**Kick-off: agricultural spraying quadcopter drone**

Spraying contractors and large farms want an aircraft that treats wet, steep or soft ground where a tractor can't go. They run it themselves all season and pay for its repairs. Damaged propellers, motors and arms must be replaceable with ordinary hand tools.

**What it must do**
- Carry 70 litres of liquid, with a payload rating of 80 kg.
- Hover for 5 minutes at 80 kg on one battery pack, with peak thrust of at least 1.8 times the take-off weight.
- Spray 25 L/min in total. The pilot changes the drop size in flight, sees how much liquid is left, and gets no drips when the spray is off.
- Weigh at most 75 kg with its pack and an empty tank.
- Fold by hand, without tools, into 1400 x 1000 x 1050 mm for a pickup. It must not arm with an arm unlocked.
- Survive a landing with its full weight on one foot.
- Withstand spray mist, farm chemicals, dust and daily washing.

**What it must take**

The pack is fixed: 67.5 V, 30 Ah, 2025 Wh, rated 450 A, and 900 A for seconds. Its case is 300 x 122 x 335 mm and weighs 14.6 kg, with a downward-facing plug overhanging one long side. One person swaps it without tools, and no live metal may be open to mist.

**How we make it**

We plan 3,000 a year, as a middle-priced professional machine. We are a metal and plastics maker that also assembles circuit boards. We have no composites shop and no motor winding, so anything of that kind is bought complete. Assembly is by hand, in jigs.

---

## What 148 kg in the air asks for

I budget 68 kg for the aircraft with its pack. With 80 kg aboard, take-off is 148 kg, or 1452 N: 363 N a rotor. I size the structure for 76 kgf (746 N) a rotor at peak thrust. One pack holds 2025 Wh, so 5 minutes allows 24 kW at most. That settles the propellers first.

| Choice | Taken | Set aside | Why |
|---|---|---|---|
| Propeller | 1575 mm | 1200 mm | Hover power rises with 1/diameter: about 29 kW, so 4.2 minutes |
| Drive | Direct, outer-rotor motor | Smaller motor with gears | Gears add wear and lubrication to an outdoor machine |
| Fold | Sideways, on a near-upright pin | Straight down | An arm is over 800 mm long; the crossbeams stand about 500 and 650 mm up |
| Lock | Collar turned 70°, with a plunger | Threaded sleeve nut | A half-tight nut looks shut; the plunger drops in or it doesn't |
| Spray | Spinning discs | Pressure nozzles on a boom | Pressure ties drop size to flow, and a boom must fold too |
| Frame | Ring of four beams | Stacked plates | The tank has to hang through the middle |

## A ring round the tank

Two forged crossbeams and two extruded side beams make the ring. The side beams leave 410 mm between them and the tank's belly is 394 mm wide, so the tank lowers in from above. The pack hangs in front. Its 14.6 kg x 266 mm nearly cancels 70 kg of liquid centred about 60 mm aft.

The frame slopes 12° down toward the nose. The angles of the arm seats and motor mounts bring all four shafts within 6° of upright. Neighbouring propeller discs clear each other by 200 mm or more.

## The fold carries the flight loads

The carbon tube is 50 mm outside and 45 inside. Where it leaves its sleeve, 746 N x 725 mm = 541 N m. Over a section modulus of 4220 mm³ that is 128 MPa.

The knuckle's tongue turns on a 12 mm pin in the root's fork. I estimate 350 MPa at its eye at peak thrust, still to be tested. Its fatigue life over seasons of flights has to be worked out too, as 7075-T6 bears only some 160 MPa in endless reversals. A die casting won't bear that, so root and knuckle are forged in 7075-T6. A stop screw behind the tongue sets the preload against the collar and takes up wear.

A sensor in the tongue sees the collar only when the arm is shut and the collar is turned most of the way. Without its signal the controllers don't arm.

## Drives

| Axis | Needs | Has |
|---|---|---|
| Rotor, full hover | 4700 W at 2000 rpm = 22.4 N m | 22 N m rated, 48 N m peak |
| Spray disc, 12.5 L/min at 12,000 rpm | 0.21 kg/s x 1257 rad/s x (0.038 m)² = 0.38 N m | 0.48 N m |
| Pump | 12.5 L/min | 20 L/min |

The motors turn 46 rpm/V x 67.5 V = 3105 rpm unloaded, and I count on about 2700 at peak thrust. Two 6004 bearings carry each rotor. The stator slides on with a key and retaining compound, so nothing squeezes the bearing seats.

Hover draws 4 x 4700 W / 0.88 + 600 W = 22 kW, or 326 A. The battery socket is rated 400 A.

The blades fold on 16 mm sleeves let into hub and clamp, so the pivot screws only clamp. A disc spring gives 1.5 N m of friction, which holds a blade at rest.

## Liquid

The tank has a 4 mm wall and holds an estimated 83 L to the brim. It stands on four 50 kg load cells, which weigh what is left. Two pumps feed a disc under each rear motor, and a solenoid valve beside each disc's motor stops drips.

## Pieces and how they are made

| Pieces | Material | Process | What it asks of the shape |
|---|---|---|---|
| Crossbeams | aluminium 6061-T6 | forged, milled | draft, and stock on milled faces |
| Arm roots, knuckles | aluminium 7075-T6 | forged solid, milled | usable upside down, so one piece serves both sides |
| Side beams | aluminium 6063-T6 | extruded, drilled | 8 mm flanges for threads, 2 mm webs |
| Motor mounts | aluminium 6063-T6 | extruded, bored | one section for deck, collar and keel |
| Lock collars, leg sockets, controller cases | aluminium A380 | die-cast, bored or drilled | draft and cored hollows |
| Stator carriers, rotor caps | aluminium 6061-T6 | turned, milled | diameters that must share an axis cut in one chucking |
| Propeller hubs, blade clamps | aluminium 7075-T6 | milled from flat bar | the hub's pilot and pivots in one set-up |
| Landing frames, cross tubes | aluminium 6061-T6 | bent soft, then aged | one bend radius a tube |
| Battery cradle, decks | aluminium 5052-H32 | laser-cut, bent where needed | constant 3 mm sheet |
| Tank | HDPE | rotationally moulded | rounded edges; moulded necks and lugs welded on |
| Hood, tail cover, trays | ASA | injection-moulded | 2.5 mm walls with draft |
| Battery socket | PA6-GF30 V0 | injection-moulded | hollow from below |
| Arm clips | TPU | injection-moulded | jaws that spring over the tube |

I buy the carbon tubes, blades, motor sets, nozzle motors, pumps, flow meter, load cells, flight controller, radars, lamps and camera.

## Plugging in hundreds of amps by hand

Ramped guides and two posts centre the pack before its contacts meet. A sprung bolt holds it down, and a thumb frees it. The signal pins meet last, so the aircraft can't arm until the pack is nearly home. The plug's mouth squeezes a sponge seal round the contacts. The busbars lie in potting gel under a cover.

## Leads and hoses through a moving joint

Two 16 mm² power leads and a command lead run inside each arm; a rear arm adds an antenna lead. They pass the fold inside the tongue, beside the pin. Folding draws 55 mm out of a loose coil in the tube, which has 100 mm to give. The spray hoses run outside, tied under the side beams and rear arms, where they can be changed.

Each speed controller sits on its arm beside the motor, in the propeller's downwash.

## Build and repair

The frame is glued and screwed in a jig. Load cells, battery bay, socket and decks follow, then the arms, built complete but for their blades before they are pinned on. Landing gear, tank, covers and blades come last.

Two screws free a propeller's blades. A motor comes off after its guard, lead cover, lead clamp, four screws and three plugs; at the rear the nozzle has to come off first. An arm is slower: its pin comes out with one clip, but its leads end under the hood in the gel, which has to be peeled out.

## Check against the brief

| Target | Verdict |
|---|---|
| 70 L | To be measured; estimated 83 L to the brim |
| 80 kg payload | Missed on paper: hover takes 4700 W a motor, 1 % over its 4650 W rating. For an aircraft of the full 75 kg the motor set must be rated at least 4700 W x (155 / 148)^1.5 = 5040 W; the 4700 W is an estimate, to be measured on a thrust stand before the set is chosen |
| 5 minutes | To be tested: 2025 Wh / 22 kW = 5.5 minutes to a flat pack, so little reserve |
| Thrust of 1.8 times weight | Missed at my 74 kg estimate, with 1.75: the 76 kgf I size for gives 4 x 76 / 148 = 2.05, but 2700 rpm against 2000 in hover gives only 1.35² = 1.82 at 68 kg. For 1.8 at the full 75 kg the new motor set must reach 2750 rpm at peak thrust. With 220 A a controller that takes 4700 W x 1.375³ / 0.88 / 220 A = 63 V, and whether the pack holds that much under such a load has to be tested |
| 25 L/min | To be tested: the pumps are rated 40 L/min together, but the losses in hoses and valves aren't worked out |
| Drop size, no drips | To be tested |
| Liquid left | To be tested: the load cells weigh it, but the hoses pull on the tank |
| 75 kg | To be weighed: 68 kg budgeted, but my piece-by-piece estimate is 74 kg, which would put hover 7 % over the motors' rating, shorten it to 5.2 minutes and cut the thrust ratio by 4 %, to 1.75 at worst |
| Folded size | To be measured; estimated 1261 x 889 x 946 mm |
| Folding without tools | Met as to tools: plungers, collars, clips and straps all work by hand. The effort is to be tested: a collar that shuts with 6 N m takes 6 N m / 0.055 m = 109 N at its lug. If that is too much, the stop screw's preload must come down |
| No arming unlocked | Missed in part: the sensor sees the collar and not its plunger, so a collar some 20° short of shut can still arm. A second sensor on each root must see the plunger's pin in its hole, and arming must need both; room for it has to be worked out |
| Pack fit and swap | Fit to be tested: the guides leave 0.4 mm a side, which the tolerances of a 300 mm case and a bent cradle can use up, so the guides' thickness must be set from the pack maker's limits. Swap to be tested: one hand holds the bolt aside while the other starts to lift 143 N and the contacts' grip |
| Landing on one foot | To be tested: if a rear leg takes it all, a 2 mm wall would see 1452 N x 174 mm / 992 mm³ = 255 MPa, over the 240 MPa yield that 6061-T6 guarantees. The tube therefore has a 3 mm wall: at the full 75 kg, 1521 N x 174 mm / 1334 mm³ = 198 MPa at rest. That leaves only a fifth for the jolt of touching down, and sockets and clamps are unproven. A front leg's bend sees up to 1521 N x 98 mm / 1334 mm³ = 112 MPa, and the toe step's weld there softens 6061 to a yield of about 115 MPa, so the step must be clamped on instead |
| Mist and washing | To be tested: the pack's plug shrouds the battery contacts but doesn't seal them, so its mouth squeezes a 4 mm sponge seal on the socket to 2.5 mm. A pack that stands 1 mm high still squeezes it by 4 - 3.5 = 0.5 mm. Mist also gets in by the nose tray's drains and the motors' cooling gaps: the circuit boards need a coating, not specified yet, and the motor maker must say what protects windings and magnets |
| Hand-tool repairs | Met for propellers and motors; an arm also needs fresh gel and sealant |
| Middle price | Not costed |

Three more weak spots:
- All four motors at peak would draw 4 x 48 N m x 283 rad/s / 0.88 / 67.5 V = 915 A, just past the pack's 900 A, so each speed controller is limited to 220 A, its nozzle motor's share included. With 10 A for the hub board that makes 890 A.
- The arm clips hold about 110 N, while a folded arm pulls up to 100 N on a rough road. The kit therefore has four straps with hand buckles: for the road, one is looped behind each clip's jaws and closed over the arm.
- Four rotors leave no spare if one fails. The flight controller keeps the aircraft inside a mapped boundary, whose distance from people still has to be worked out.

## Grounded while a half-shut collar can arm

The stronger motor set and the sensors for the plungers aren't in the model that follows. Together they may add 1.1 kg at most to my 74 kg, which would make 75.1 kg, just over the 75 kg allowed, so weight must come off, first from the 2.5 mm walls of hood and covers, and the changed aircraft has to be weighed. Both hold up its release, and so do the clamped toe steps, which the model doesn't have either, and the boundary's distance from people.

design.py (build123d, millimetres) builds the pieces and their assembly, and ends with product, the parts list, where each made piece names the folder of its shop programs. Its other words: bodies: what moves as one, the first standing still; joins: how the copies of a body hold; joints: a tree, each at 0 in the pose drawn; flexible: thin and springy; stops: copies that meet at the end of a range; springs: their two ends; cables: drawn only; order: each copy with the way it comes from, and how far; show: about six seconds of the product at work; beside: lies by the product; carries: the load of its use; yearly: how many are made in a year; spec: the ratings, loads, sizes and flows of such a product; drives: what moves each axis; tools: tool points with their payload; balances: it walks, flies, swims or balances. Part 1 of 5:

FILE: design.py
"""70 litre folding spraying quadcopter with its kit. The nose points to -y."""

import math
from collections import defaultdict, namedtuple
from contextlib import contextmanager
from functools import cache

from build123d import *


# ---------------------------------------------------------------- sizes
PITCH = {3: 0.5, 4: 0.7, 5: 0.8, 6: 1.0, 8: 1.25}  # ISO 261 coarse threads
CLEAR = {3: 3.4, 4: 4.5, 5: 5.5, 6: 6.6, 8: 8.5}
LEAD_IN = 0.5
DIE_DRAFT, DIE_STOCK, FORGE_STOCK = 1.5, 0.5, 2  # on die castings and forgings

# Centre frame: it slopes down toward the nose
FRAME_CENTRE, FRAME_SLOPE = (0, -42, 572), 12
BEAM_Y, BEAM_H = 375, 72
TOP = BEAM_H / 2
BEAM_OUTER, BEAM_INNER, BEAM_WEB = -32, 44, 3
WEB_HOLE, WEB_HOLE_AT = 42, (168, 4)
POCKET_Z, POCKETS, POCKET_R = (-27, 31), ((-201, -72.5), (-67.5, 67.5), (72.5, 201)), 8.5
BEAM_FLANGE, THIN_BOTTOM, THIN_TOP, BEAM_PARTING = 3.5, ((-33, 33), (47, 67.5), (72.5, 113), (127, 161)), ((-67.5, 67.5), (93, 172)), 20  # the flanges are thin between their threads
PAD_X, SPIGOT_D, SPIGOT_H, CABLE_BORE = 239, 34, 3, 28
SIDE_X, SIDE_W, SIDE_WEB, SIDE_FLANGE = 220, 30, 2, 8
SIDE_HALF = BEAM_Y - BEAM_INNER
TENON, TENON_R, TENON_LEAD_IN, TENON_BORE = (25.5, 55.4, 36), 1.5, 1, 19  # 0.25 and 0.3 a side under the side beam's hollow, for its tolerance and the glue
TENON_SCREWS = [(y, z) for y in (9, 27) for z in (-22.5, 22.5)]
SIDE_SLOT_Y, SIDE_SLOT = 262, (58, 28)
DECK_SCREWS = [(x, 20) for x in (-120, -40, 40, 120)]
COVER_SCREWS = [(-178, -5), (178, -5)]
WING_SCREW_X, WING_SCREW_Y = 212, -240

# Arms: sweep, rise and roll of the fold on its crossbeam, twist of the motor against the fold, length from fold to motor, fold angle, reach and drop of its clip
Arm = namedtuple("Arm", "sweep rise roll twist length fold clip")
FRONT, REAR = Arm(32, 10, -15, 5, 830, 123, (69, 81)), Arm(36.5, -13, 19, -9, 808, 129, (63, 112))
TUBE_D, TUBE_BORE, TUBE_SEAT, TUBE_PAST = 50, 45, 38, 40
BAND_D, BAND_X, BAND_L = 50.6, 170, 90

# Fold: x runs out along the arm, y to the side that it folds to, z along its pin
FOLD_DRAFT, FOLD_STOCK, FOLD_EDGE, FOLD_FILLET = 3, 1.5, 2, 3  # of the forged root and knuckle
ROOT_L, ROOT_D, ROOT_BASE, ROOT_SIDE, ROOT_BORE, ROOT_BOLTS = 80, 70, 6, 25.5, 25.5, (18, 14.5)
JOURNAL, JOURNAL_D, SHOULDER_D, SHOULDER_L = (-8, 24), 72, 77, 5
FORK_H, FORK_BACK, FORK_FLOOR, FORK_R, FLOOR_R, CHEEK_H = 44, 30, ROOT_BASE + 1 - ROOT_L, 10.5, 2, 54
PIN_AT, PIN_D, EAR_R, EAR_H, BUSH_D = (-36, 17), 12, 12.5, 62, 14
PIN_GRIP = EAR_H + 0.5
TONGUE_BACK, TONGUE_H, TONGUE_R, TONGUE_RAKE, HEEL_Y = 25.5, FORK_H - 2.2, 12.5, 75, 1
TUNNEL_Y, TUNNEL_H, TUNNEL_R, TUNNEL_STEP = (-17, 21.5), 29, 10.5, 0
LAND_H, STEP_X, STEP_R = FORK_H - 0.1, 13, 4  # the tongue bears on the pin, and beyond this step on a land in the fork
PAD_RIBS, PAD_H, RIB_D, STOP_X = ((-6.5, -0.5), (16.5, 22.5)), 30, JOURNAL_D + 0.02, 8
SLEEVE_D, SLEEVE, TUBE_BOLT_X, TUBE_BOLT_R, TUBE_BOSS = 58, (32, 105), 62, 33, 11
TONGUE_FACES = ((LAND_H, SLEEVE[0]), (TONGUE_H, STEP_X))  # height, end
COLLAR_D, COLLAR_BORE, COLLAR_L, COLLAR_GAP, COLLAR_TURN, COLLAR_LUG = 100, JOURNAL_D + 0.1, 31, 46, 70, (55, 19)
COLLAR_X, COLLAR_POCKET, COLLAR_POCKETS, COLLAR_WEB, COLLAR_RAMP = sum(JOURNAL) / 2, (43.5, 7, 25), (-104, -66, -28, 28, 66, 104, 142), 4, (8, 31)
TRACK_W, TRACK_R, PLUNGER_D, PLUNGER_PIN, PLUNGER_STROKE, PLUNGER_L, KNOB = 7, 33, 10, 6, 4, 18, (22, 10)  # the pulled pin still runs 2.5 deep in its track
TRACK_ENDS, TRACK_CUTTER, TRACK_SHORT = {0: PLUNGER_STROKE + 4, COLLAR_TURN: JOURNAL_D / 2 - TRACK_R}, 12, 3.5  # the track's drilled ends, turn: depth; its cut stops so many degrees short of them
SENSOR_X, SENSOR_D, SENSOR_PITCH, SENSOR_L, SENSOR_GAP = 8, 8, 1, 12, 1  # IEC 60947-5-2 barrel, M8 x 1
CLIP_W, CLIP_WEB, CLIP_FOOT, CLIP_SCREW = 22, 5, 5, (28, 16)
JAW_W, JAW_T, JAW_TAPER, JAW_MOUTH, JAW_TIP = 36, 7, 2, 21.5, (10, 15)  # Shore 70 D: they hold 110 N, an arm at 0.5 g pulls with 100 at most

# Motor mount and speed controller, from the point of the tube's axis under the motor
MOUNT_FROM, DECK_Z, DECK_T, DECK_W, KEEL_Z = -140, 30, 6, 88, -46
CLAMP_SCREWS_X, CLAMP_SCREW_Z, EAR_Y, MOUNT_SLIT = (-128, -100, -35, 28), -37, 16, (8, 10)
STALK_X, STALK_SCREW, STALK_PAD, GUARD_SCREWS, LOCATOR_X = -35, 20, (52, 12, 3), [(-73, 0), (19, 0)], 10
GUARD_WALL, GUARD_RIM, GUARD_KNEE = 2.5, 46, 28
GUARD_TOP = [(44, -98, 8), (88, -36.5, 60), (88, 36.5, 84), (36.5, 88, 84)]  # half outlines: across, along the arm, corner radius
GUARD_FLOOR = [(26, -90, 8), (38, -30, 30), (52, 44, 16), (40, 76, 12)]
GUARD_DRAINS = [(22, -26), (22, 26)]
MOTOR_SCREWS = [(x, y) for x in (-28, 28) for y in (-36.5, 36.5)]
ESC_FROM, ESC_TO, ESC_W, ESC_BASE_T, ESC_TOP, FIN_TOP = -318, -116, 83, 2, 61, 70
FINS, FIN_PITCH, FIN_T, FIN_CUTS_X, FIN_CUT, FIN_CUT_Z = 11, 7.6, 2.6, range(-235, -130, 20), 5, 64
ESC_MID, ESC_ROOM, ESC_ROOM_R, ESC_FLANGE = -222, (182, 76), 7, (100, 5.5)
STRAP_X, BASE_SCREWS_X, FLANGE_SCREW_Y, ESC_END_SCREWS, ESC_SLOT_X, ESC_SLOT = -310, (-248, -186), 45.5, [(-122, -37), (-122, 37)], -276, (44, 22)
ESC_BOARD, ESC_BOARD_Z, ESC_SEAT = (176, 74), 54, (79, 24)  # the board's corners lie on the case from here outward
ESC_BOARD_HOLES = [*[(x, y) for x in (-83, 83) for y in (-28, 28)], (34, -12), (34, 12)]
PHASE_Y, PHASE_Z, PHASE_HOLE, ESC_CEILING = (-14, 0, 14), 39, 9, 58.6
LEAD_COVER_X, LEAD_COVER_L, LEAD_COVER_SCREW_Y = -100, 30, 32
PHASE_D, LEAD_CLAMP_X, LEAD_CLAMP, LEAD_CLAMP_FOOT, LEAD_CLAMP_WALL, LEAD_CLAMP_SCREW = 6, -78, (12, 82), 3, 2.5, (-2, 37)
STRAP_T, STRAP_R, WHIP_X, WHIP_Z, WHIP_LEAD_X = 1.2, 1.5, -365, -42, -292

# Motor: stator 140 x 34
FOOT_D, FOOT_Z, STATOR_SEAT, STATOR_Z, STATOR_D, STATOR_H, CARRIER_TOP = 110, 39, 60, 44, 140, 34, 77.5
PILOT_D, PILOT_H = 48, 2
FOOT_HUB_D, FOOT_ARM, KEY, KEY_Z, KEY_DEPTHS = 68, 16, (4, 4, 20), 64, (2.5, 1.8)  # DIN 6885 A key, in carrier and stator
BEARING_BORE, BEARING_D, BEARING_W, BEARING_Z = 20, 42, 12, (41, 63)  # 6004-2RS in an N7 seat
BELL_D, RING_Z, CAP_Z, CAP_T, CAP_SCREW_R, VENTS = 164, (41, 79), 84, 4, 79, 12
SHAFT_FLANGE_Z, SHAFT_PILOT, HUB_SCREW_R = 78.5, 16, 17
HUB_Z, HUB_T, PIVOT_R, BLADE_T, WASHER_T, BRIDGE_T = CAP_Z + CAP_T, 12, 48, 12, 1, 8
PIVOT_D, PIVOT_SPIGOT, SPRING_D, SPRING_T, SPRING_H = 16, 3, 31.5, 0.8, 1.1  # the disc spring is 1.85 high when free and presses with 690 N: 1.5 N m of friction
BLADE_Z = HUB_Z + HUB_T + SPRING_H + 2 * WASHER_T + BLADE_T / 2
BRIDGE_Z = BLADE_Z + BLADE_T / 2 + WASHER_T
PROPELLER_D, BLADE_SWING, BLADE_SPLAY = 1575, 117.7, 6
BLADE_FROM = 30
# at even steps from there to the tip: leading edge, trailing edge, pitch angle, thickness
BLADE_ROWS = [(15, -15, 0, 10), (20, -32, 11, 11), (27, -55, 16, 10.5), (30, -69, 17, 10), (30, -65, 16, 9), (29, -60, 14.5, 8), (28, -56, 13, 7.5), (27, -52, 12, 7),
              (26, -48, 11, 6.5), (24, -45, 10, 6), (22, -42, 9, 5.5), (20, -39, 8.5, 5), (18, -36, 8, 4.5), (15, -33, 7, 4), (12, -29, 6.5, 3), (8, -25, 6, 2.5)]

# Nozzle, under each rear motor
STALK_D, STALK_Z, STALK_BOLT_Z, STALK_MOUTH = 20, (-245, -55), (-228, -72), -87
LEAD_HOLE, MOTOR_LEAD_Z, VALVE_LEAD_Z = 11, -110, -180
NOZZLE_D, HEAD_D, NOZZLE_TOP, NOZZLE_SPLIT, NOZZLE_MOTOR_Z, NOZZLE_END = 50, 42, -205, -250, (-343, -268), -400
WAIST_D, WAIST_Z, VALVE_X, VALVE_Z = 32, (-356, -347), 42, (-325, -226)
NOZZLE_BORE, NOZZLE_SCREW_Z, NOZZLE_SET_Z, MOTOR_NOSE_D = 42, -259, -305, 14
NOZZLE_NOSE_D, NOZZLE_SHAFT_D, CUP_SEAT_D, CUP_SEAT_Z, CUP_TAPER, CUP_WALL, CUP_D, CUP_SLIT, SPOUT_D, SPOUT_Z = 20, 8, 28, (-386, -377), 0.6, 4, 60, 0.8, 10, -392
DISC_D, DISC_Z, DISC_END, DISC_T, DISC_RIM, DISC_GROOVES, DISC_HUB_D, DISC_FLAT = 76, -404, -418, 3.2, 2, 24, 15, 3

# Landing gear
LEG_D, LEG_WALL, LEG_R, BRACE_D, BRACE_R = 28, 3, 70, 22, 66
LEG_AT, LEG_KNEE, LEG_SOCKET_H, LEG_BOLT_Z, SOCKET_FLANGE = (186, -3), -112, 46, -58, 6
LEG_SCREWS = [(x, y) for x in (-18, 18) for y in (-17, 17)]
SOLE, FOOT_L = 6, 44
FOOT_X, FOOT_ROWS, SKID_X, SKID_Z, SKID_ROWS = 238, (-575, -385, 470, 668), 226, 125, (-215, 335)
BRACE_Z = {"front": 262, "rear": 290}
TEE_SCREWS, TEE_FLANGE, TEE_BOSS = [(-25, 21), (22, 16)], 4.5, 13
RADAR_D, RADAR_H, RADAR_BAR, RADAR_SCREWS = 92, 135, 140, [(x, y) for x in (-58, 58) for y in (-19, 19)]

# Battery and its bay, in the frame
BATTERY, BATTERY_Y, BATTERY_Z = (300, 122, 335), -266, -250
CRADLE_T, CRADLE_R, CRADLE_X, CRADLE_W, CRADLE_SCREW_Y = 3, 4, 158, 110, 34
GUIDE_SCREW_Z, BATTERY_PAD, BATTERY_PAD_X, PAD_R = (-215, -105), (100, 14, 2), 141, 6
GUIDE_Z, GUIDE_W, GUIDE_RIB, GUIDE_RAMP, GUIDE_WALL = (-240, -44), 40, (16, 13), 33, 2.5
GUSSET, GUSSET_Y = (66, 55), 47
BATTERY_SEAT, PLUG_Z, PLUG_DEPTH, PLUG_SPARE = BATTERY_Z + BATTERY_PAD[2], 62, 15, 2.5
SOCKET_SCREWS, BUSBAR_Y, BUSBAR_Z, BUSBAR_T, BUSBAR_SCREWS_X = [(-87, 22), (87, 22)], -14, 46, 3, (28, 50, 72, 94, 116)
PLUG_Y, BLADE_X, CONTACT, POST_X, POST_D, POST_TOP = 23, 26, (30, 4), 53, 10, 85  # on the front crossbeam
SIGNAL_PINS, SIGNAL_TOP = (-6, -2, 2, 6), 72  # CAN, its ground, and a pin that the seated pack ties to that ground; they meet after the blades
PEG_X, PEG_Z, PEG_D, BOLT_Y, BOLT_STROKE, BOLT_PLAY = 40, 75, 6, (5, 8), 6.5, 1.5  # the pack's height strays by 1 each way
BOLT_FOOT, BOLT_FOOT_Z, BOLT_KEEPERS, KEEPER = (-55, 61.5), 48.6, [(-56, 12), (56, 12)], (12, 4.3, 1.6)
BOLT_SPRING_X, BOLT_SPRING_D, BOLT_SPRING_WIRE, BOLT_SPRING_COILS, BOLT_SPRING_FREE = (-12, 12), 5, 0.6, 14, 29  # 5 N at rest, 11 N when pushed
SOCKET_WALL, SOCKET_BASE_T, SOCKET_DECK, SOCKET_EAR, SOCKET_EAR_Z, PLUG_TONGUE, PIN_BLOCK = 2.5, 1, (72, 39), (95, 10), 41, (88, 12, 66), (18, 5, 12)
WELL, WELL_FLOOR, WELL_SEAL_T, WELL_SKIRT = (64, 4.5), 54, 4, 56.6  # the skirt squeezes the foam 35 %
TERMINAL_COVER_Z, TERMINAL_COVER_T, TERMINAL_COVER_SCREWS = 60, 1.5, [(x, BUSBAR_Y) for x in (-136, 0, 136)]
TROUGH, TROUGH_WALL, LUG_BARRELS, FUSE_REACH = ((-141, 141), (-42, -1.5)), 2, {"Supply lug": 4, "Cable lug": 8, "Supply fuse": 11}, 58
PUMP_X, PUMP_D, PUMP_EAR, METER_EAR = 94, 66, 42, 40

# Tank, in the frame
TANK_WALL, TANK_R, SHOULDER_Z, TANK_TOP, SUMP = 4, 16, 64, 150, (0, 40, -410)
FILLER_AT, FILLER_LEAN = (-172, 172, 176), 18
NECK_D, NECK_H, NECK_FLANGE, PORT_D, GASKET_T = 150, 22, 4, 142, 2.5
NECK_STARTS, NECK_LEAD, NECK_THREAD, THREAD_Z, THREAD_ANGLES, CAP_LUG_W = 4, 24, (3.4, 2.2, 4), 7.7, (5, 175), 28  # a quick thread: root, crest and height
OUTLETS, FLOAT_AT, CORD, CORD_GROOVE = [(-32, -22), (32, -22)], (0, 30), 1.5, (2.1, 1.15)
VENT_HOLE, VENT_R, VENT_HOLES, UMBRELLA_D = 4, 7, 6, 22  # 75 mm2 let 40 L/min of air in at 0.6 kPa
CELL_Y, CELL_H, CELL_SCREWS = (-150, 280), 16, (72, 92)
LUG_T, LUG_Y, LUG_HOLE, LUG_SLEEVE, SADDLE_T = 6, (-16, 86), 18, (12, 8.4, 6.5), 6  # the tank grows by up to 2 mm a side in the rubber bushes

# Covers and trays, from their crossbeam: half outlines at the rim
SHELL_WALL, DECK_PLATE, HOOD_RIDGE_R, HOOD_EDGE_R = 2.5, 3, 10, 4.5
HOOD_RIM = [(157, -222), (229, -122), (272, -15), (237, 62), (232, 180), (154, 180), (154, 43)]
HOOD_LEVELS = [(TOP, (0, 0, 0, 0, 0, 0, 0, 0)), (62, (8, 11, 11, 7, 5, 3, 1, 1)), (114, (42, 60, 58, 36, 28, 10, 3, 3))]
HOOD_CROWN = [(-240, 52, 96, 8), (-200, 68, 104, 8), (-130, 86, 120, 8), (-50, 96, 138, 5), (30, 100, 146, 1.5), (190, 102, 146, 1.5)]  # y, height, ridge x, ridge height
TAIL_RIM = [(135, -138), (224, -112), (252, -62), (213, 29)]
TAIL_DECK_Z, TAIL_TOP, ANTENNA_AT = 88, 113, (160, -70)
TAIL_VENTS = [(-78, -16), (78, -16), (0, -92)]
TRAY_RIM = {"nose": [*HOOD_RIM[:2], (235, -100), (200, -30)], "tail": [TAIL_RIM[0], (220, -112), (224, -88), (194, -30)]}
PILLARS = {"nose": [(-112, -150), (112, -150)], "tail": [(-88, -62), (88, -62)]}
TRAY_SCREWS = [(-122, -52), (122, -52)]
LAMP_X, LAMP_Z, LAMP_WALL_Y, LAMP_SCREW, CAMERA_SCREW = 82, 23, -178, 20, 9
LAMP_FIN, LAMP_GAP, LAMP_NOTCH, NOSE_VENT_Y = 24, 0.5, 8, -185  # air enters between the fins and leaves by the drains under them
CONTROLLER_Y, CONTROLLER_SCREWS = -132, [(x, y) for x in (-66, 66) for y in (-28, 28)]
BOARD, BOARD_Y, BOARD_Z, BOARD_T = {"nose": (160, 80), "tail": (140, 70)}, {"nose": -50, "tail": -40}, -29, 1.6
BOARD_HOLES = {end: [(a * (long / 2 - 5), b * (wide / 2 - 5)) for a in (-1, 1) for b in (-1, 1)] for end, (long, wide) in BOARD.items()}
DECK_HOLE, DECK_GROMMETS = 18, [(-100, -16), (100, -16)]
REAR_RADAR_SCREWS, RADAR_HOLE = [(-40, -95), (40, -95)], 16
CONTROLLER_SOCKET_X, CONTROLLER_SOCKETS, CONTROLLER_SOCKET_Z = 66, (-17, 0, 17), 17
MOTOR_SOCKETS, MOTOR_SOCKET_Z = {"front": (16, 24), "rear": (40, 24)}, 34  # on its top, left and right

# Plugs on the boards, most in left and right pairs; cable ways
PLUGS = {"nose": {"supply": (48, 27), "sensor": (18, 27), "battery": (33, 27), "pump": (61, 12), "link": (61, -10), "lamp": (48, -27)},
         "tail": {"link": (16, 27), "front cell": (62, 10), "rear cell": (62, -10), "radar": (0, -27)}}
ESC_PLUGS, ESC_PHASE_X, ESC_PHASE_Y = {"plus": (-54, -6.5), "minus": (-54, 6.5), "bus": (-68, 0), "nozzle": (-38, 0)}, 20, (29, 6, -17)
ESC_SUPPLY_HOLE, ESC_PHASE_HOLE, HUB_SUPPLY_HOLE = 5.6, 5, 2.7  # for the supply connectors, the 4.6 strand of the 10 mm2 phase leads and the 2.5 mm2 pair
SUPPLY_PLUG_L, PHASE_SOCKET_L, PHASE_PLUG_L, LOCK_LEAD_X, ESC_GROMMET_Z = 19, 15, 12, -62.5, 22
ESC_LEADS = {"plus": 8, "minus": 8, "bus": 5, "nozzle": 5, "lock": 3, "whip": 3}  # diameters
FOLD_LANES, TUNNEL_LANE = {"plus": (4.3, -90), "minus": (4.3, 90), "bus": (6.5, 0), "whip": (5.5, 180)}, -7.5  # radius and angle in the bundle; its y beside the pin
ESC_CORD, ESC_GROOVE, ESC_LAND = 2, (2.6, 1.5), 1  # the O-ring is squeezed 25 % and fills 80 % of its groove
GAP_FILLER, GAP_FILLER_X, ESC_RECESSES = (17, 68, 0.8), (2.5, 48, 65.5), ((-90.5, -6), (11, 30))  # over transistors and shunts; the recesses clear all soldered leads
CABLE_BEND, PHASE_BEND, VALVE_TOP, METER_PORT = 3.4, 3.1, -202, (20, 50, -30)
COIL_X, COIL_R, COIL_L, COIL_TURNS, COIL_EASE, COIL_SPREAD, LUG_REACH = 70, 18.3, 280, 2.25, 60, 70, 26
COIL_ENDS = {"plus": 6.5, "minus": 6.5, "bus": 5, "whip": 14}  # from the tube's axis
HOSE_D, TIE_T, BEAM_TIES_Y, ARM_TIES_X, ARM_TIE_TURN = 12, 1.2, (-25, 160), (270, 390), 35

# ---------------------------------------------------------------- places and shared features
UP, DOWN = Location(), Rot(180, 0, 0)
EAST, WEST, NORTH, SOUTH = Rot(0, 90, 0), Rot(0, -90, 0), Rot(-90, 0, 0), Rot(90, 0, 0)
STANDING, HANGING = (Align.CENTER, Align.CENTER, Align.MIN), (Align.CENTER, Align.CENTER, Align.MAX)
FRAME = Pos(FRAME_CENTRE) * Rot(FRAME_SLOPE, 0, 0)
NOSE, TAIL = FRAME * Pos(0, -BEAM_Y, 0), FRAME * Pos(0, BEAM_Y, 0) * Rot(0, 0, 180)
FILLER = Pos(FILLER_AT) * Rot(0, -FILLER_LEAN, 0)
OUTLET, SUMP_PORT, SUMP_REACH = Pos(SUMP) * Rot(0, 180, 0), Pos(SUMP) * Rot(0, 180 - FILLER_LEAN, 0), 28
SIDES = (-1, 1)


def spots(points, z, way=UP, frame=UP):
    """Places at the points of a level, each with its z axis turned the given way."""
    return [frame * Pos(x, y, z) * way for x, y in points]


def within(frame, places):
    return [frame * p for p in places]


def circle_of(r, count, first=0):
    return [(r * math.cos(math.radians(first + 360 * k / count)), r * math.sin(math.radians(first + 360 * k / count))) for k in range(count)]


def both_sides(half):
    return [*half, *[(-x, y) for x, y in reversed(half)]]


def point(frame, *at):
    return (frame * Pos(*at)).position


def heading(frame, way=(0, 0, 1)):
    return point(frame, *way) - frame.position


def pad(arm, side):
    """An arm's seat on its crossbeam: x runs out along the arm."""
    return Pos(side * PAD_X, 0, 0) * Rot(0, 0, 90 - side * (90 + arm.sweep)) * Rot(0, -arm.rise, 0) * Rot(side * arm.roll, 0, 0)


def fold_place(beam, arm, side):
    """A fold's own axes: y points to its pin."""
    return beam * pad(arm, side) * Pos(ROOT_L, 0, 0) * (UP if side > 0 else DOWN)


def clip_place(beam, arm, side):
    """In the frame: the foot of the clip that takes this arm when it is folded."""
    folded = FRAME.inverse() * fold_place(beam, arm, side) * Pos(PIN_AT) * Rot(0, 0, arm.fold) * Pos(-PIN_AT[0], -PIN_AT[1])
    along, out = heading(folded, (1, 0, 0)), Vector(math.copysign(1, folded.position.X), 0, 0)
    across = along.cross(out).normalized()
    across *= math.copysign(1, across.Z * arm.rise)
    y = (folded.position.dot(across) + arm.clip[1]) / across.Y
    return Location(Plane(out * (SIDE_X + SIDE_W / 2) + Vector(0, y, 0), x_dir=out, z_dir=out.cross(across)))


def clip_screws(foot):
    """Of a clip's four holes, the two that lie over the side beam's flanges."""
    places = [foot * Pos(0, a * CLIP_SCREW[0], b * CLIP_SCREW[1]) * EAST for a in SIDES for b in SIDES]
    return sorted(places, key=lambda p: -abs(p.position.Z))[:2]


def cell_place(side, k):
    """In the frame: the live end of a load cell; its y runs to the fixed end."""
    return Pos(side * SIDE_X, CELL_Y[k], TOP) * Rot(0, 0, 180 * k)


def holes(places, d, depth):
    with Locations(*places):
        Cylinder(d / 2, depth, align=HANGING, mode=Mode.SUBTRACT)


def tapped(places, d, depth):
    """Blind threads, drilled three pitches deeper."""
    holes(places, d, depth)
    holes(places, d - PITCH[d], depth + 3 * PITCH[d])


def lead_in(places, d, size=LEAD_IN):
    with Locations(*places):
        Cone(d / 2, d / 2 + size, size, align=HANGING, mode=Mode.SUBTRACT)


def block(x, y, z, mode=Mode.ADD):
    with Locations((x[0], y[0], z[0])):
        Box(x[1] - x[0], y[1] - y[0], z[1] - z[0], align=Align.MIN, mode=mode)


def rod(d, z0, z1, frame=UP, mode=Mode.ADD):
    with Locations(frame * Pos(0, 0, z0)):
        Cylinder(d / 2, z1 - z0, align=STANDING, mode=mode)


def outline(points, r=0, plane=Plane.XY):
    """A polygon with its corners rounded to r."""
    face = Face(Wire.make_polygon([(x, y, 0) for x, y in points]))
    face = face if face.normal_at().Z > 0 else Face(Wire.make_polygon([(x, y, 0) for x, y in reversed(points)]))
    return plane * (face.fillet_2d(r, face.vertices()) if r else face)


def panel(x, y, r=0, plane=Plane.XY):
    return outline([(x[0], y[0]), (x[1], y[0]), (x[1], y[1]), (x[0], y[1])], r, plane)


def level(z):
    return Plane.XY.offset(z)


def across_x(x):
    return Plane.YZ.offset(x)


def across_y(y):
    """The plane at y, with x to the right and z up; it faces -y."""
    return Plane.XZ.offset(-y)


def inset(half, steps):
    """A symmetric outline with each edge moved in by its step; the first and last steps are for the edges that cross the middle."""
    ring = [(-half[0][0], half[0][1]), *half, (-half[-1][0], half[-1][1])]
    lines = []
    for (x0, y0), (x1, y1), step in zip(ring, ring[1:], steps):
        length = math.hypot(x1 - x0, y1 - y0)
        a, b = (y0 - y1) / length, (x1 - x0) / length
        lines.append((a, b, a * x0 + b * y0 + step))
    return both_sides([((c * e - b * f) / (a * e - b * d), (a * f - c * d) / (a * e - b * d)) for (a, b, c), (d, e, f) in zip(lines, lines[1:])])


def tub(half, z0, z1, steps, r, edge, wall=0.0, open_back=False):
    """A drafted body from the rim at z0 to the floor at z1; with wall, the room inside it, which runs past the rim."""
    way, depth = math.copysign(1, z1 - z0), abs(z1 - z0)
    rings = []
    for t in (-r, depth - wall):
        moved = [s * t / depth + wall * math.hypot(1, s / depth) for s in steps]
        if wall and open_back:
            moved[-1] = -3 * edge
        rings.append([(x, y, z0 + way * t) for x, y in inset(half, moved)])
    sides = [(rings[0][k - 1], rings[0][k], rings[1][k], rings[1][k - 1]) for k in range(len(rings[0]))]
    with BuildPart() as body:
        add(Solid(Shell([Face(Wire.make_polygon(corners)) for corners in rings + sides])))
        fillet(body.edges().filter_by(lambda e: e.bounding_box().size.Z > 1), r - wall)
        split(bisect_by=level(z0 - way * (wall > 0)), keep=Keep.TOP if way > 0 else Keep.BOTTOM)
        fillet(body.faces().sort_by(Axis.Z)[-1 if way > 0 else 0].edges(), edge - wall)
    return body.part


def wells(points, z, top, d, grow=0.0):
    """Drafted screw wells that stand on z; grown by the wall, their outsides."""
    with BuildPart() as cones:
        with Locations(*spots(points, z - grow)):
            Cone(d / 2 + grow, d / 2 + grow + (top - z + grow) * math.tan(math.radians(1.5)), top - z + grow, align=STANDING)
    return cones.part


def turned(profile):
    """A body of revolution about z from (radius, z) corners."""
    with BuildPart() as body:
        revolve(outline(profile, 0, Plane.XZ), Axis.Z)
    return body.part


def cone(d0, d1, z0, z1, frame=UP, mode=Mode.ADD):
    with Locations(frame * Pos(0, 0, z0)):
        Cone(d0 / 2, d1 / 2, z1 - z0, align=STANDING, mode=mode)


def lean(run, angle=DIE_DRAFT):
    return run * math.tan(math.radians(angle))


def bent_path(corners, r):
    with BuildLine() as path:
        FilletPolyline(*corners, radius=r)
    return path.wire()


def bent_tube(corners, r, d, wall):
    with BuildPart() as tube:
        with BuildSketch(Plane(corners[0], z_dir=corners[1] - corners[0])):
            Circle(d / 2)
            Circle(d / 2 - wall, mode=Mode.SUBTRACT)
        sweep(path=bent_path(corners, r))
    return tube.part


def socket_casting(flange, top, half, corner, bolt_z, mouth, bore):
    """A flange with a boss under it, as it leaves the die: the boss is half wide at its cross bolt, and cored for a tube up to the flange."""
    under = top - SOCKET_FLANGE
    with BuildPart() as socket:
        extrude(panel(*[(-w, w) for w in flange], 6, level(top - SOCKET_FLANGE / 2)), SOCKET_FLANGE / 2, taper=DIE_DRAFT)
        mirror(about=level(top - SOCKET_FLANGE / 2))
        root = half + lean(under - bolt_z - 2, 0.5)
        extrude(panel((-root, root), (-root, root), corner, Plane(Pos(0, 0, under) * DOWN)), under - mouth, taper=0.5)
        fillet(socket.faces().filter_by(Plane.XY).sort_by(Axis.Z)[1].inner_wires().edges(), 0.8)
        cone(bore - 0.6, bore - 2, mouth, under - DIE_STOCK, mode=Mode.SUBTRACT)
    return socket.part


# ---------------------------------------------------------------- centre frame
def root_bolts(x):
    return [Pos(x, a * ROOT_BOLTS[0], b * ROOT_BOLTS[1]) * EAST for a in SIDES for b in SIDES]


def web_holes():
    return [Pos(side * WEB_HOLE_AT[0], BEAM_INNER, WEB_HOLE_AT[1]) * NORTH for side in SIDES]


def crossbeam_plan(z):
    return outline(both_sides([(115, 0), (150, BEAM_OUTER), (254, BEAM_OUTER), (258, BEAM_PARTING), (256, BEAM_INNER + FORGE_STOCK)]), 12, level(z))


def tenon_places():
    return [Pos(side * SIDE_X, BEAM_INNER, 0) * NORTH for side in SIDES]


def crossbeam_forging(arm):
    """As it leaves the dies, which part across y: a channel with stock on all but its outer face and ends."""
    stock, (wide, high, long) = FORGE_STOCK, TENON
    with BuildPart() as blank:
        extrude(crossbeam_plan(-BEAM_H), 2 * BEAM_H)
        edge = [(TOP + 2 * stock - 0.1 - lean(abs(y - BEAM_PARTING), 3), y) for y in (BEAM_OUTER - 1, BEAM_PARTING, BEAM_INNER + stock + 1)]
        extrude(outline([(y, z) for z, y in both_sides(edge)], 0, Plane.YZ), 2 * PAD_X, both=True, mode=Mode.INTERSECT)
        for side in SIDES:
            split(bisect_by=Plane(pad(arm, side) * EAST).offset(stock), keep=Keep.BOTTOM)
        with BuildPart() as tenons:
            for seat in tenon_places():
                extrude(seat * panel((-wide / 2 - 4, wide / 2 + 4), (-high / 2 - 4, high / 2 + 4), 8), long + stock, taper=3)
            fillet(tenons.edges().group_by(Axis.Y)[-1], 3)
        for (x0, x1), face in zip(POCKETS, (BEAM_OUTER, 0, BEAM_OUTER)):
            with BuildPart(mode=Mode.SUBTRACT) as pocket:
                extrude(panel((x0 + stock, x1 - stock), (POCKET_Z[0] + stock, POCKET_Z[1] - stock), 14, across_y(face)), face + 10 - BEAM_INNER, taper=5)
                fillet(pocket.faces().sort_by(Axis.Y)[-1].edges(), 6)
    return blank.part


def crossbeam(arm):
    """Its two tenons are of one piece with it, and carry the frame's twist into the side beams by their shape."""
    wide, high, long = TENON
    with BuildPart() as beam:
        extrude(crossbeam_plan(-TOP), BEAM_H)
        split(bisect_by=across_y(BEAM_INNER))
        with BuildSketch(*tenon_places()):
            RectangleRounded(wide, high, TENON_R)
        extrude(amount=long)
        chamfer(beam.edges().group_by(Axis.Y)[-1], TENON_LEAD_IN)
        for seat in tenon_places():
            holes([seat * Pos(0, 0, long)], TENON_BORE, long + 30)
            holes([seat * Pos(wide / 2, z, y) * EAST for y, z in TENON_SCREWS], 5, wide)
        with BuildSketch(across_y(BEAM_INNER - BEAM_WEB)):
            add([panel(x, POCKET_Z, POCKET_R) for x in POCKETS])
            for spans, z in ((THIN_BOTTOM, (BEAM_FLANGE - TOP, 0)), (THIN_TOP, (0, TOP - BEAM_FLANGE))):
                add([panel(x, z, POCKET_R) for x in spans])
            mirror(about=Plane.YZ)
        extrude(amount=BEAM_INNER - BEAM_OUTER, mode=Mode.SUBTRACT)
        holes(web_holes(), WEB_HOLE, BEAM_WEB)
        for side in SIDES:
            seat = pad(arm, side)
            split(bisect_by=Plane(seat * EAST), keep=Keep.BOTTOM)
            holes([seat * EAST], SPIGOT_D, SPIGOT_H + 0.5)
            lead_in([seat * EAST], SPIGOT_D)
            holes([seat * EAST], CABLE_BORE, 56)
            tapped([seat * p for p in root_bolts(0)], 6, 16)
            for x, y in LEG_SCREWS:
                place = [Pos(side * (LEG_AT[0] + x), LEG_AT[1] + y, -TOP) * DOWN]
                holes(place, 5, TOP + POCKET_Z[0]) if x < 0 else tapped(place, 5, 9)
        holes(spots(DECK_SCREWS, -TOP, DOWN), 5, TOP + POCKET_Z[0])
        holes(spots(COVER_SCREWS, TOP), 4, TOP - POCKET_Z[1])
        if arm is FRONT:
            holes(spots(SOCKET_SCREWS, TOP), 4, TOP - POCKET_Z[1] + 1)
    return beam.part


def make_front_crossbeam():
    return crossbeam(FRONT)


def make_rear_crossbeam():
    return crossbeam(REAR)


def tenon_screws(side, web):
    return [Pos(side * SIDE_X + web * SIDE_W / 2, end * (SIDE_HALF - y), z) * (EAST if web > 0 else WEST) for end in SIDES for y, z in TENON_SCREWS]


def side_slots(side):
    return [Pos(side * (SIDE_X - SIDE_W / 2), end * SIDE_SLOT_Y, 0) * (WEST if side > 0 else EAST) * Rot(0, 0, 90) for end in SIDES]


def side_beam_section():
    with BuildSketch() as section:
        RectangleRounded(SIDE_W, BEAM_H, 2)
        Rectangle(SIDE_W - 2 * SIDE_WEB, BEAM_H - 2 * SIDE_FLANGE, mode=Mode.SUBTRACT)
    return section.face()


def side_beam(side):
    """Extruded box with thick flanges for threads; the rear arms' cables run inside."""
    with BuildPart() as beam:
        extrude(Pos(side * SIDE_X, 0, 0) * (across_y(SIDE_HALF) * side_beam_section()), 2 * SIDE_HALF)
        holes(tenon_screws(side, -1) + tenon_screws(side, 1), CLEAR[5], SIDE_WEB)
        with BuildSketch(*side_slots(side)):
            SlotOverall(*SIDE_SLOT)
        extrude(amount=-SIDE_WEB, mode=Mode.SUBTRACT)
        holes([cell_place(side, k) * Pos(0, y) for k in (0, 1) for y in CELL_SCREWS], 5, SIDE_FLANGE)
        holes([Pos(side * WING_SCREW_X, WING_SCREW_Y, TOP)], 4, SIDE_FLANGE)
        holes([Pos(side * SIDE_X, BATTERY_Y + k * CRADLE_SCREW_Y, -TOP) * DOWN for k in SIDES], 5, SIDE_FLANGE)
        tapped(clip_screws(clip_place(NOSE, FRONT, side)) + clip_screws(clip_place(TAIL, REAR, -side)), 4, 9)
    return beam.part


def make_left_side_beam():
    return side_beam(-1)


def make_right_side_beam():
    return side_beam(1)


def arm_clip_foot():
    with BuildPart() as foot:
        extrude(panel((-2, CLIP_FOOT + 0.4), (-CLIP_SCREW[0] - 6, CLIP_SCREW[0] + 6)), CLIP_SCREW[1] + 6, taper=1)
        mirror(about=Plane.XY)
    return foot.part


def arm_clip(out, drop):
    """Its jaws spring over the folded arm; they taper toward a bead at each tip."""
    jaws, half, draft, (bead, reach) = Pos(out, -drop), CLIP_W / 2, 2 * lean(JAW_W / 2, 1), JAW_TIP
    strut = outline([(-6, 16), (-6, -CLIP_SCREW[0] + 2), (out - 22, -drop - 2), (out, -drop + 18)])
    with BuildSketch() as pocket:
        add(strut)
        offset(amount=-4)
        add(panel((-10, CLIP_FOOT + 0.6), (-drop, drop)), mode=Mode.SUBTRACT)
        with Locations(jaws * Pos(-JAW_TAPER, 0)):
            Circle(TUBE_D / 2 + JAW_T + 0.1, mode=Mode.SUBTRACT)
        fillet(pocket.vertices(), 1)
    with BuildPart() as clip:
        extrude(strut, half, taper=1)
        extrude(level(half) * pocket.face(), CLIP_WEB / 2 - half, dir=(0, 0, 1), taper=1, mode=Mode.SUBTRACT)
        cone(TUBE_D + 2 * JAW_T, TUBE_D + 2 * JAW_T - draft, 0, JAW_W / 2, jaws * Pos(-JAW_TAPER, 0))
        cone(TUBE_D, TUBE_D + draft, 0, JAW_W / 2, jaws, Mode.SUBTRACT)
        for x, y in ((0, JAW_MOUTH + 1.5), (reach, TUBE_D)):
            extrude(jaws * panel((x, TUBE_D), (-y, y), 0, level(JAW_W / 2)), -JAW_W / 2, taper=1, mode=Mode.SUBTRACT)
        for side in SIDES:
            cone(bead, bead - draft, 0, JAW_W / 2, jaws * Pos(reach, side * (JAW_MOUTH + bead / 2)))
        mirror(about=Plane.XY)
        add(arm_clip_foot())
        split(bisect_by=Plane.YZ)
        holes([Pos(CLIP_FOOT + 1, a * CLIP_SCREW[0], b * CLIP_SCREW[1]) * EAST for a in SIDES for b in SIDES], CLEAR[4], CLIP_FOOT + 1)
    return clip.part


def make_front_arm_clip():
    return arm_clip(*FRONT.clip)


def make_rear_arm_clip():
    return arm_clip(*REAR.clip)


# ---------------------------------------------------------------- arm fold
def drafted(place):
    """A side of a forging whose dies part at z = 0: it leans in from this place, whose z points out of the metal."""
    return Plane(place.position, z_dir=heading(place) + Vector(0, 0, lean(1, FOLD_DRAFT)))


def forged_boss(d, high, place):
    """On both sides of the parting, d across where it is milled off at that height."""
    with BuildPart() as boss:
        cone(d + 2 * lean(high, FOLD_DRAFT), d - 2 * lean(FOLD_STOCK, FOLD_DRAFT), 0, high + FOLD_STOCK, place)
        fillet(boss.edges().sort_by(Axis.Z)[-1], FOLD_STOCK)
        mirror(about=Plane.XY)
    return boss.part


def root_forging():
    """As it leaves the dies: solid, with stock on its ends, journal and ears."""
    r, shoulder, end = ROOT_D / 2, JOURNAL[0] - SHOULDER_L, FOLD_STOCK + lean(SHOULDER_D / 2, FOLD_DRAFT)
    with BuildPart() as root:
        with BuildSketch() as profile:
            add(outline([(-2 * ROOT_L, 0), (-2 * ROOT_L, r), (shoulder - 2, r), (shoulder, SHOULDER_D / 2), (ROOT_L, SHOULDER_D / 2), (ROOT_L, 0)]))
            fillet(profile.vertices().filter_by_position(Axis.X, shoulder - 2, shoulder), FOLD_EDGE)
        revolve(axis=Axis.X, revolution_arc=180)
        for place in (Pos(-ROOT_L - SPIGOT_H - end, 0, 0) * WEST, Pos(JOURNAL[1] + end, 0, 0) * EAST, Pos(0, ROOT_SIDE, 0) * NORTH):
            split(bisect_by=drafted(place), keep=Keep.BOTTOM)
        fillet([e for k in (0, -1) for e in root.faces().sort_by(Axis.X)[k].edges() if e.center().Z > 1], FOLD_EDGE)
        with BuildPart(mode=Mode.SUBTRACT) as flat:
            extrude(panel((ROOT_BASE - 0.5 - ROOT_L, shoulder - 4.5), (-r, r), 0, level(CHEEK_H / 2)), 12, taper=-5)
            fillet(flat.faces().sort_by(Axis.Z)[0].edges().filter_by(Axis.Y), FOLD_FILLET)
        mirror(about=Plane.XY)
        add(forged_boss(2 * EAR_R, EAR_H / 2, Pos(PIN_AT)))
        fillet(root.edges(Select.NEW).filter_by(GeomType.CIRCLE), FOLD_EDGE)
        fillet(root.edges().filter_by(GeomType.PARABOLA), FOLD_EDGE)
    return root.part


def root_fork():
    """The channel for the knuckle's tongue, milled from the journal's end."""
    with BuildPart() as fork:
        with BuildSketch(across_x(FORK_FLOOR)) as section:
            Circle(FORK_BACK)
            add(panel((0, ROOT_D), (-FORK_BACK, FORK_BACK)))
            Rectangle(2 * ROOT_D, FORK_H, mode=Mode.INTERSECT)
            fillet(section.vertices().filter_by(lambda v: v.X < 0), FORK_R)
        extrude(amount=2 * ROOT_L)
        fillet(fork.faces().sort_by(Axis.X)[0].edges().sort_by(Axis.Y)[:-1], FLOOR_R)
    return fork.part


def track_ends(turn):
    """On the journal, where the plunger stands with the collar turned by so much: for a right arm and a left one."""
    return [Pos(COLLAR_X, 0, 0) * Rot(way * turn, 0, 0) * face * Pos(0, 0, JOURNAL_D / 2) for way, face in ((1, UP), (-1, DOWN))]


def make_arm_root():
    """A fork for the knuckle's tongue, with a journal for the collar. It serves a left arm upside down. The plunger runs in a track whose ends stop the collar."""
    ears, r = [Pos(PIN_AT) * way * Pos(0, 0, EAR_H / 2) for way in (UP, DOWN)], (PLUNGER_PIN + 0.1) / 2
    with BuildPart() as root:
        add(root_forging())
        split(bisect_by=across_x(-ROOT_L - SPIGOT_H))
        split(bisect_by=across_x(JOURNAL[1]), keep=Keep.BOTTOM)
        for d, x0, x1 in ((SPIGOT_D - 0.08, -ROOT_L - SPIGOT_H, -ROOT_L), (JOURNAL_D, *JOURNAL)):
            add(Pos(x0, 0, 0) * EAST * ring(2 * ROOT_D, d, x1 - x0), mode=Mode.SUBTRACT)
        add(root_fork(), mode=Mode.SUBTRACT)
        rod(ROOT_BORE, -ROOT_L - SPIGOT_H, FORK_FLOOR, EAST, Mode.SUBTRACT)
        holes(root_bolts(FORK_FLOOR + FLOOR_R), 11, FORK_FLOOR + FLOOR_R + ROOT_L - ROOT_BASE)
        holes(root_bolts(ROOT_BASE - ROOT_L), CLEAR[6], ROOT_BASE)
        for ear in ears:
            rod(2 * EAR_R + 2, 0, FOLD_STOCK + 1, ear, Mode.SUBTRACT)
        holes(ears[:1], PIN_D, EAR_H)
        lead_in(ears, PIN_D)
        track = arc_slot(TRACK_R + TRACK_CUTTER / 2, TRACK_CUTTER, COLLAR_TURN - 2 * TRACK_SHORT)
        for way in SIDES:
            extrude(across_x(COLLAR_X) * Rot(0, 0, way * (90 + COLLAR_TURN / 2)) * track, TRACK_W / 2, both=True, mode=Mode.SUBTRACT)
        for turn, depth in TRACK_ENDS.items():
            for end in track_ends(turn):
                add(end * turned([(0, -depth - lean(r, 31)), (r, -depth), (r, 1), (0, 1)]), mode=Mode.SUBTRACT)  # with the drill's point
    return root.part


def tongue_plan():
    px, y0, y1 = PIN_AT[0], -TONGUE_BACK - 1, PIN_AT[1] + TONGUE_R
    tail = px - lean(TONGUE_R, 45 + TONGUE_RAKE / 2)
    heel = tail + lean(y1 - HEEL_Y, TONGUE_RAKE)
    with BuildSketch() as plan:
        add(outline([(tail, y1), (heel, HEEL_Y), (heel, y0), (TUBE_SEAT + 2, y0), (TUBE_SEAT + 2, y1)]))
        fillet(plan.vertices().group_by(Axis.X)[1], 6)
        fillet(plan.vertices().sort_by(Axis.X)[0], TONGUE_R)
    return plan.face()


def knuckle_forging():
    """As it leaves the dies: solid, with stock on the sleeve's end and bosses, on the tongue's faces and on its ribs."""
    (near, far), r, waist = SLEEVE, SLEEVE_D / 2, JOURNAL[0] - 4
    with BuildPart() as sleeve:
        with BuildSketch() as profile:
            add(outline([(near - 8, 0), (near - 8, r - 10), (near + 3.5, r + 1.5), (TUBE_SEAT + 2, r + 1.5), (TUBE_SEAT + 8, r), (2 * far, r), (2 * far, 0)]))
            fillet(profile.vertices().filter_by_position(Axis.X, near, far), FOLD_EDGE)
        revolve(axis=Axis.X)
        for way in (UP, DOWN):
            split(bisect_by=Plane(way * drafted(Pos(far + FOLD_STOCK + lean(r, FOLD_DRAFT), 0, 0) * EAST).location), keep=Keep.BOTTOM)
        fillet(sleeve.edges().filter_by(GeomType.ELLIPSE), FOLD_EDGE)
        add(forged_boss(TUBE_BOSS, TUBE_BOLT_R, Pos(TUBE_BOLT_X, 0)))
        fillet(sleeve.edges(Select.NEW), FOLD_EDGE)
    with BuildPart() as knuckle:
        extrude(tongue_plan(), LAND_H / 2 + FOLD_STOCK, taper=FOLD_DRAFT)
        fillet(knuckle.faces().sort_by(Axis.Z)[-1].edges(), FOLD_EDGE)
        with BuildSketch(Plane.YZ):  # its back is rounded like the fork's
            add(panel((-ROOT_D, 0), (0, ROOT_D)))
            Circle(TONGUE_BACK, mode=Mode.SUBTRACT)
        extrude(amount=ROOT_L, both=True, mode=Mode.SUBTRACT)
        with BuildSketch() as front:  # and its front to clear the collar
            add(outline([(waist - 20, ROOT_D), (waist - 20, r + 11), (waist, r), (far, r), (far, ROOT_D)]))
            fillet(front.vertices().group_by(Axis.Y)[0].sort_by(Axis.X)[0], FOLD_FILLET)
        revolve(axis=Axis.X, mode=Mode.SUBTRACT)
        mirror(about=Plane.XY)
        for x in PAD_RIBS:
            with BuildPart(mode=Mode.PRIVATE) as rib:
                extrude(panel(x, (0, RIB_D / 2 + FOLD_STOCK), 2.9), PAD_H / 2, taper=FOLD_DRAFT)
                fillet(rib.faces().sort_by(Axis.Z)[-1].edges(), FOLD_EDGE)
                mirror(about=Plane.XY)
            add(rib.part)
            fillet(knuckle.edges(Select.NEW), FOLD_EDGE)
        add(sleeve.part)
        fillet(knuckle.edges(Select.NEW).filter_by(GeomType.CIRCLE), FOLD_EDGE)
    return knuckle.part


def tube_bolts(r):
    return [Pos(TUBE_BOLT_X, 0, 0) * way * Pos(0, 0, r) for way in (UP, DOWN)]


def bush_seats():
    return [Pos(PIN_AT) * way * Pos(0, 0, TONGUE_H / 2) for way in (UP, DOWN)]


def make_arm_knuckle():
    """A hollow tongue on the tube's sleeve; the leads pass through it, beside the pin, and wind round its boss."""
    far = SLEEVE[1]
    mouth, tunnel_z = [Pos(far, 0, 0) * EAST], (-TUNNEL_H / 2, TUNNEL_H / 2)
    with BuildPart() as knuckle:
        add(knuckle_forging())
        split(bisect_by=across_x(far), keep=Keep.BOTTOM)
        holes(mouth, TUBE_D + 0.1, far - TUBE_SEAT)
        lead_in(mouth, TUBE_D + 0.1)
        with BuildSketch(Plane.XZ):  # the round step between its faces leads the land into the fork
            for high, end in TONGUE_FACES:
                add(panel((-ROOT_L, end), (high / 2, ROOT_D), STEP_R))
            mirror(about=Plane.XZ)
        extrude(amount=ROOT_D, both=True, mode=Mode.SUBTRACT)
        add(Pos(JOURNAL[0], 0, 0) * EAST * ring(2 * ROOT_D, RIB_D, JOURNAL[1] - JOURNAL[0]), mode=Mode.SUBTRACT)
        extrude(panel(TUNNEL_Y, tunnel_z, TUNNEL_R, across_x(TUNNEL_STEP)), far, mode=Mode.SUBTRACT)
        extrude(panel((TUNNEL_Y[0], PIN_AT[1] - TONGUE_R), tunnel_z, TUNNEL_R, across_x(TUNNEL_STEP)), -ROOT_L, mode=Mode.SUBTRACT)
        holes(bush_seats()[:1], BUSH_D, TONGUE_H)
        lead_in(bush_seats(), BUSH_D)
        for boss in tube_bolts(TUBE_BOLT_R):
            rod(TUBE_BOSS + 2, 0, FOLD_STOCK + 1, boss, Mode.SUBTRACT)
        holes(tube_bolts(TUBE_BOLT_R), 5, TUBE_BOLT_R)
        holes([Pos(SENSOR_X, JOURNAL_D / 2, 0) * NORTH], SENSOR_D, JOURNAL_D / 2)
        holes([Pos(STOP_X, -TONGUE_BACK, 0) * SOUTH], 6, TONGUE_BACK)
    return knuckle.part


def arc_slot(r, wide, angle):
    with BuildSketch() as slot:
        SlotArc(Edge.make_circle(r, start_angle=-angle / 2, end_angle=angle / 2), wide)
    face = slot.face()
    return face if face.normal_at().Z > 0 else -face


def collar_core():
    with BuildPart() as core:
        cone(PLUNGER_D - 2.6, PLUNGER_D - 1.4, COLLAR_BORE / 2 + 1, COLLAR_LUG[0], EAST)
    return core.part

def collar_casting():
    """As it leaves the die, with stock in its bore. The lug points along x."""
    half, bore, (top, wide), gap = COLLAR_L / 2, COLLAR_BORE / 2, COLLAR_LUG, Rot(0, 0, -90 - COLLAR_TURN)
    with BuildPart() as collar:
        cone(COLLAR_D, COLLAR_D - 2 * lean(half), 0, half)
        fillet(collar.edges().sort_by(Axis.Z)[-1], 2)
        with BuildPart() as lug:
            extrude(panel((COLLAR_D / 2 - 3, top), (-wide / 2, wide / 2), 2), wide / 2, taper=DIE_DRAFT)
            fillet(lug.faces().sort_by(Axis.Z)[-1].edges(), 1.5)
        for angle in COLLAR_POCKETS:
            with BuildPart(mode=Mode.SUBTRACT) as pocket:
                extrude(Rot(0, 0, angle) * (level(half) * arc_slot(*COLLAR_POCKET)), COLLAR_WEB / 2 - half, taper=2.5)
                fillet(pocket.faces().sort_by(Axis.Z)[0].edges(), 1)
        cone(6.4, 7, wide / 2 - 1.5, half, Pos(COLLAR_POCKET[0], 0), Mode.SUBTRACT)
        split(bisect_by=Plane(Pos(0, COLLAR_D / 2 - 0.5, 0) * Rot(1, 0, 0) * SOUTH))  # the gate is trimmed off here
        add(turned([(0, 0), (bore - 0.8, 0), (bore - 0.4, half - 1.4), (bore + 0.6, half), (0, half)]), mode=Mode.SUBTRACT)
        cone(2 * COLLAR_RAMP[1], 2 * COLLAR_RAMP[1] + 1, 0, half, gap * Pos(COLLAR_RAMP[0], 0), Mode.SUBTRACT)  # leads its tips onto the tongue's ribs
        extrude(gap * outline(both_sides([(COLLAR_GAP / 2, 0), (COLLAR_GAP / 2 + lean(half), half)]), 0, Plane.YZ), COLLAR_D, mode=Mode.SUBTRACT)
        mirror(about=Plane.XY)
        add(collar_core(), mode=Mode.SUBTRACT)
    return collar.part


def make_lock_collar():
    """Turned by its lug until its gap lets the tongue out. Shut, it springs over the tongue's ribs and presses them with 600 N."""
    with BuildPart() as collar:
        add(collar_casting())
        holes([Pos(0, 0, COLLAR_L / 2)], COLLAR_BORE, COLLAR_L)
        holes([Pos(COLLAR_LUG[0], 0, 0) * EAST], PLUNGER_D, COLLAR_LUG[0])
    return collar.part


def hinge_pin_profile(stock=0.0):
    r, end = PIN_D / 2 - 0.02 + stock, -PIN_GRIP - 5
    return [(0, end), (r - 1, end), (r, end + 1), (r, -PIN_GRIP - 1.15), (4.5, -PIN_GRIP - 1.15), (4.5, -PIN_GRIP), (r, -PIN_GRIP), (r, 0), (9, 0), (9, 2.5), (8.5, 3), (0, 3)]


def make_hinge_pin():  # groove for a DIN 6799 size 9 clip
    with BuildPart() as pin:
        add(turned(hinge_pin_profile()))
    return pin.part


def bundle(lead):
    """A lead's y and z from the middle of the bundle."""
    return circle_of(FOLD_LANES[lead][0], 1, FOLD_LANES[lead][1])[0]


def make_root_grommet():
    """Slit from its rim to each hole, and bedded with its leads in sealant: it holds them when the arm folds and keeps water out of the frame."""
    with BuildPart() as grommet:
        rod(ROOT_BORE + 0.7, 0, ROOT_BASE + SPIGOT_H)
        for lead in FOLD_LANES:
            y, z = bundle(lead)
            rod(ESC_LEADS[lead], 0, ROOT_BASE + SPIGOT_H, Pos(-z, y), Mode.SUBTRACT)
    return grommet.part


def arm_tube(arm, side):
    """Roll-wrapped carbon tube, bought cut and drilled."""
    with BuildPart() as tube:
        rod(TUBE_D, TUBE_SEAT, arm.length + TUBE_PAST, EAST)
        rod(TUBE_BORE, TUBE_SEAT, arm.length + TUBE_PAST, EAST, Mode.SUBTRACT)
        knuckle = Rot(-side * arm.twist, 0, 0)
        holes(within(knuckle, tube_bolts(TUBE_D / 2)), CLEAR[5], 5)
        holes([Pos(arm.length + LOCATOR_X, 0, -TUBE_D / 2) * DOWN], 5.2, 5)
        if arm is REAR:
            holes([Pos(arm.length + WHIP_LEAD_X, 0, -TUBE_D / 2) * DOWN], 9, 5)
        with BuildSketch(Pos(arm.length + ESC_SLOT_X, 0, 0)):
            SlotOverall(*ESC_SLOT)
        extrude(amount=TUBE_D, mode=Mode.SUBTRACT)
    return tube.part


def make_front_left_arm_tube():
    return arm_tube(FRONT, -1)


def make_front_right_arm_tube():
    return arm_tube(FRONT, 1)


def make_rear_left_arm_tube():
    return arm_tube(REAR, 1)


def make_rear_right_arm_tube():
    return arm_tube(REAR, -1)


# ---------------------------------------------------------------- motor mount and speed controller
def motor_mount_section():
    """A collar with the motor's deck on top and a keel below."""
    with BuildSketch() as section:
        Circle(TUBE_D / 2 + 2.5)
        add(panel((-DECK_W / 2, DECK_W / 2), (DECK_Z - DECK_T, DECK_Z), 1.5))
        add(outline(both_sides([(24, 12), (27, DECK_Z - DECK_T + 1)])))
        add(panel((-7, EAR_Y), (KEEL_Z, 0), 1))
        Circle(TUBE_D / 2, mode=Mode.SUBTRACT)
    return section.face()


def clamp_screws(y):
    return [Pos(x, y, CLAMP_SCREW_Z) * NORTH for x in CLAMP_SCREWS_X]


def flange_screws(along):
    return [(x, side * FLANGE_SCREW_Y) for x in along for side in SIDES]


def lead_clamp_screws(x=LEAD_CLAMP_X):
    return [(x + LEAD_CLAMP_SCREW[0], side * LEAD_CLAMP_SCREW[1]) for side in SIDES]


def lead_cover_screws():
    return [(LEAD_COVER_X, side * LEAD_COVER_SCREW_Y) for side in SIDES]


def stalk_screws(x):
    return [(x + side * STALK_SCREW, 0) for side in SIDES]


def make_motor_mount():
    with BuildPart() as mount:
        extrude(across_x(MOUNT_FROM) * motor_mount_section(), TUBE_PAST - MOUNT_FROM)
        block((MOUNT_FROM, TUBE_PAST), MOUNT_SLIT, (KEEL_Z, 0), Mode.SUBTRACT)
        holes([Pos(0, 0, DECK_Z)], PILOT_D, PILOT_H + 0.3)
        holes(spots(MOTOR_SCREWS, DECK_Z), CLEAR[6], DECK_T)
        holes(spots(ESC_END_SCREWS, DECK_Z), CLEAR[4], DECK_T)
        holes(spots(lead_cover_screws() + lead_clamp_screws(), DECK_Z), 3, DECK_T)
        holes(clamp_screws(EAR_Y), CLEAR[5], EAR_Y - 9)
        holes(clamp_screws(9), 5, 16)
        tapped(spots(GUARD_SCREWS + stalk_screws(STALK_X), KEEL_Z, DOWN), 5, 12)
        holes([Pos(LOCATOR_X, 0, KEEL_Z) * DOWN], 5, 24)
    return mount.part


def guard_section(half, z, step):
    """With its sides moved in by step."""
    corners, radii = inset([(x, y) for x, y, _ in half], [step] * (len(half) + 1)), [r - step for _, _, r in half]
    with BuildSketch() as section:
        add(outline(corners))
        for corner, r in zip(corners, radii + radii[::-1]):
            fillet(section.vertices().sort_by_distance(corner)[0], r)
    return Rot(0, 0, -90) * (level(z) * section.face())


@cache
def guard_body(wall=0.0):
    """A bowl whose rim closes round the motor's bell; with wall, the room inside it."""
    floor = KEEL_Z - GUARD_WALL
    with BuildPart() as body:
        loft([guard_section(GUARD_FLOOR, floor, 1.1 * wall), guard_section(GUARD_TOP, GUARD_KNEE, wall + 1), guard_section(GUARD_TOP, GUARD_RIM, wall)], ruled=True)
        split(bisect_by=level(floor + wall))
    return body.part


def guard_notch():
    """For the mount's keel, collar and deck."""
    half = [(EAR_Y + 2, KEEL_Z), (EAR_Y + 4, -24), (TUBE_D / 2 + 4, -10), (TUBE_D / 2 + 6, 12), (DECK_W / 2 + 1, DECK_Z - DECK_T - 1), (DECK_W / 2 + 2.5, GUARD_RIM)]
    with BuildPart() as notch:
        extrude(outline(both_sides(half), 0, across_x(LEAD_CLAMP_X)), -40)
    return notch.part


def guard_holes():
    with BuildPart() as pins:
        with BuildSketch(Pos(STALK_X, 0, KEEL_Z)):
            SlotOverall(STALK_PAD[0] + 1.5, STALK_PAD[1] + 1.5)
        extrude(amount=-4)
        for x, y in GUARD_SCREWS:
            rod(CLEAR[5], KEEL_Z - 4, KEEL_Z, Pos(x, y))
        for x, y in GUARD_DRAINS:
            rod(18, KEEL_Z - 4, KEEL_Z, Pos(x, y))
    return pins.part


def make_motor_guard():
    with BuildPart() as guard:
        add(guard_body())
        add([guard_body(GUARD_WALL), guard_notch(), guard_holes()], mode=Mode.SUBTRACT)
    return guard.part


def lead_cover_body(wall=0.0):
    return tub([(LEAD_COVER_L / 2, -DECK_W / 2), (LEAD_COVER_L / 2, DECK_W / 2)], DECK_Z, 60, (3, 1.8, 3), 6, 4, wall)
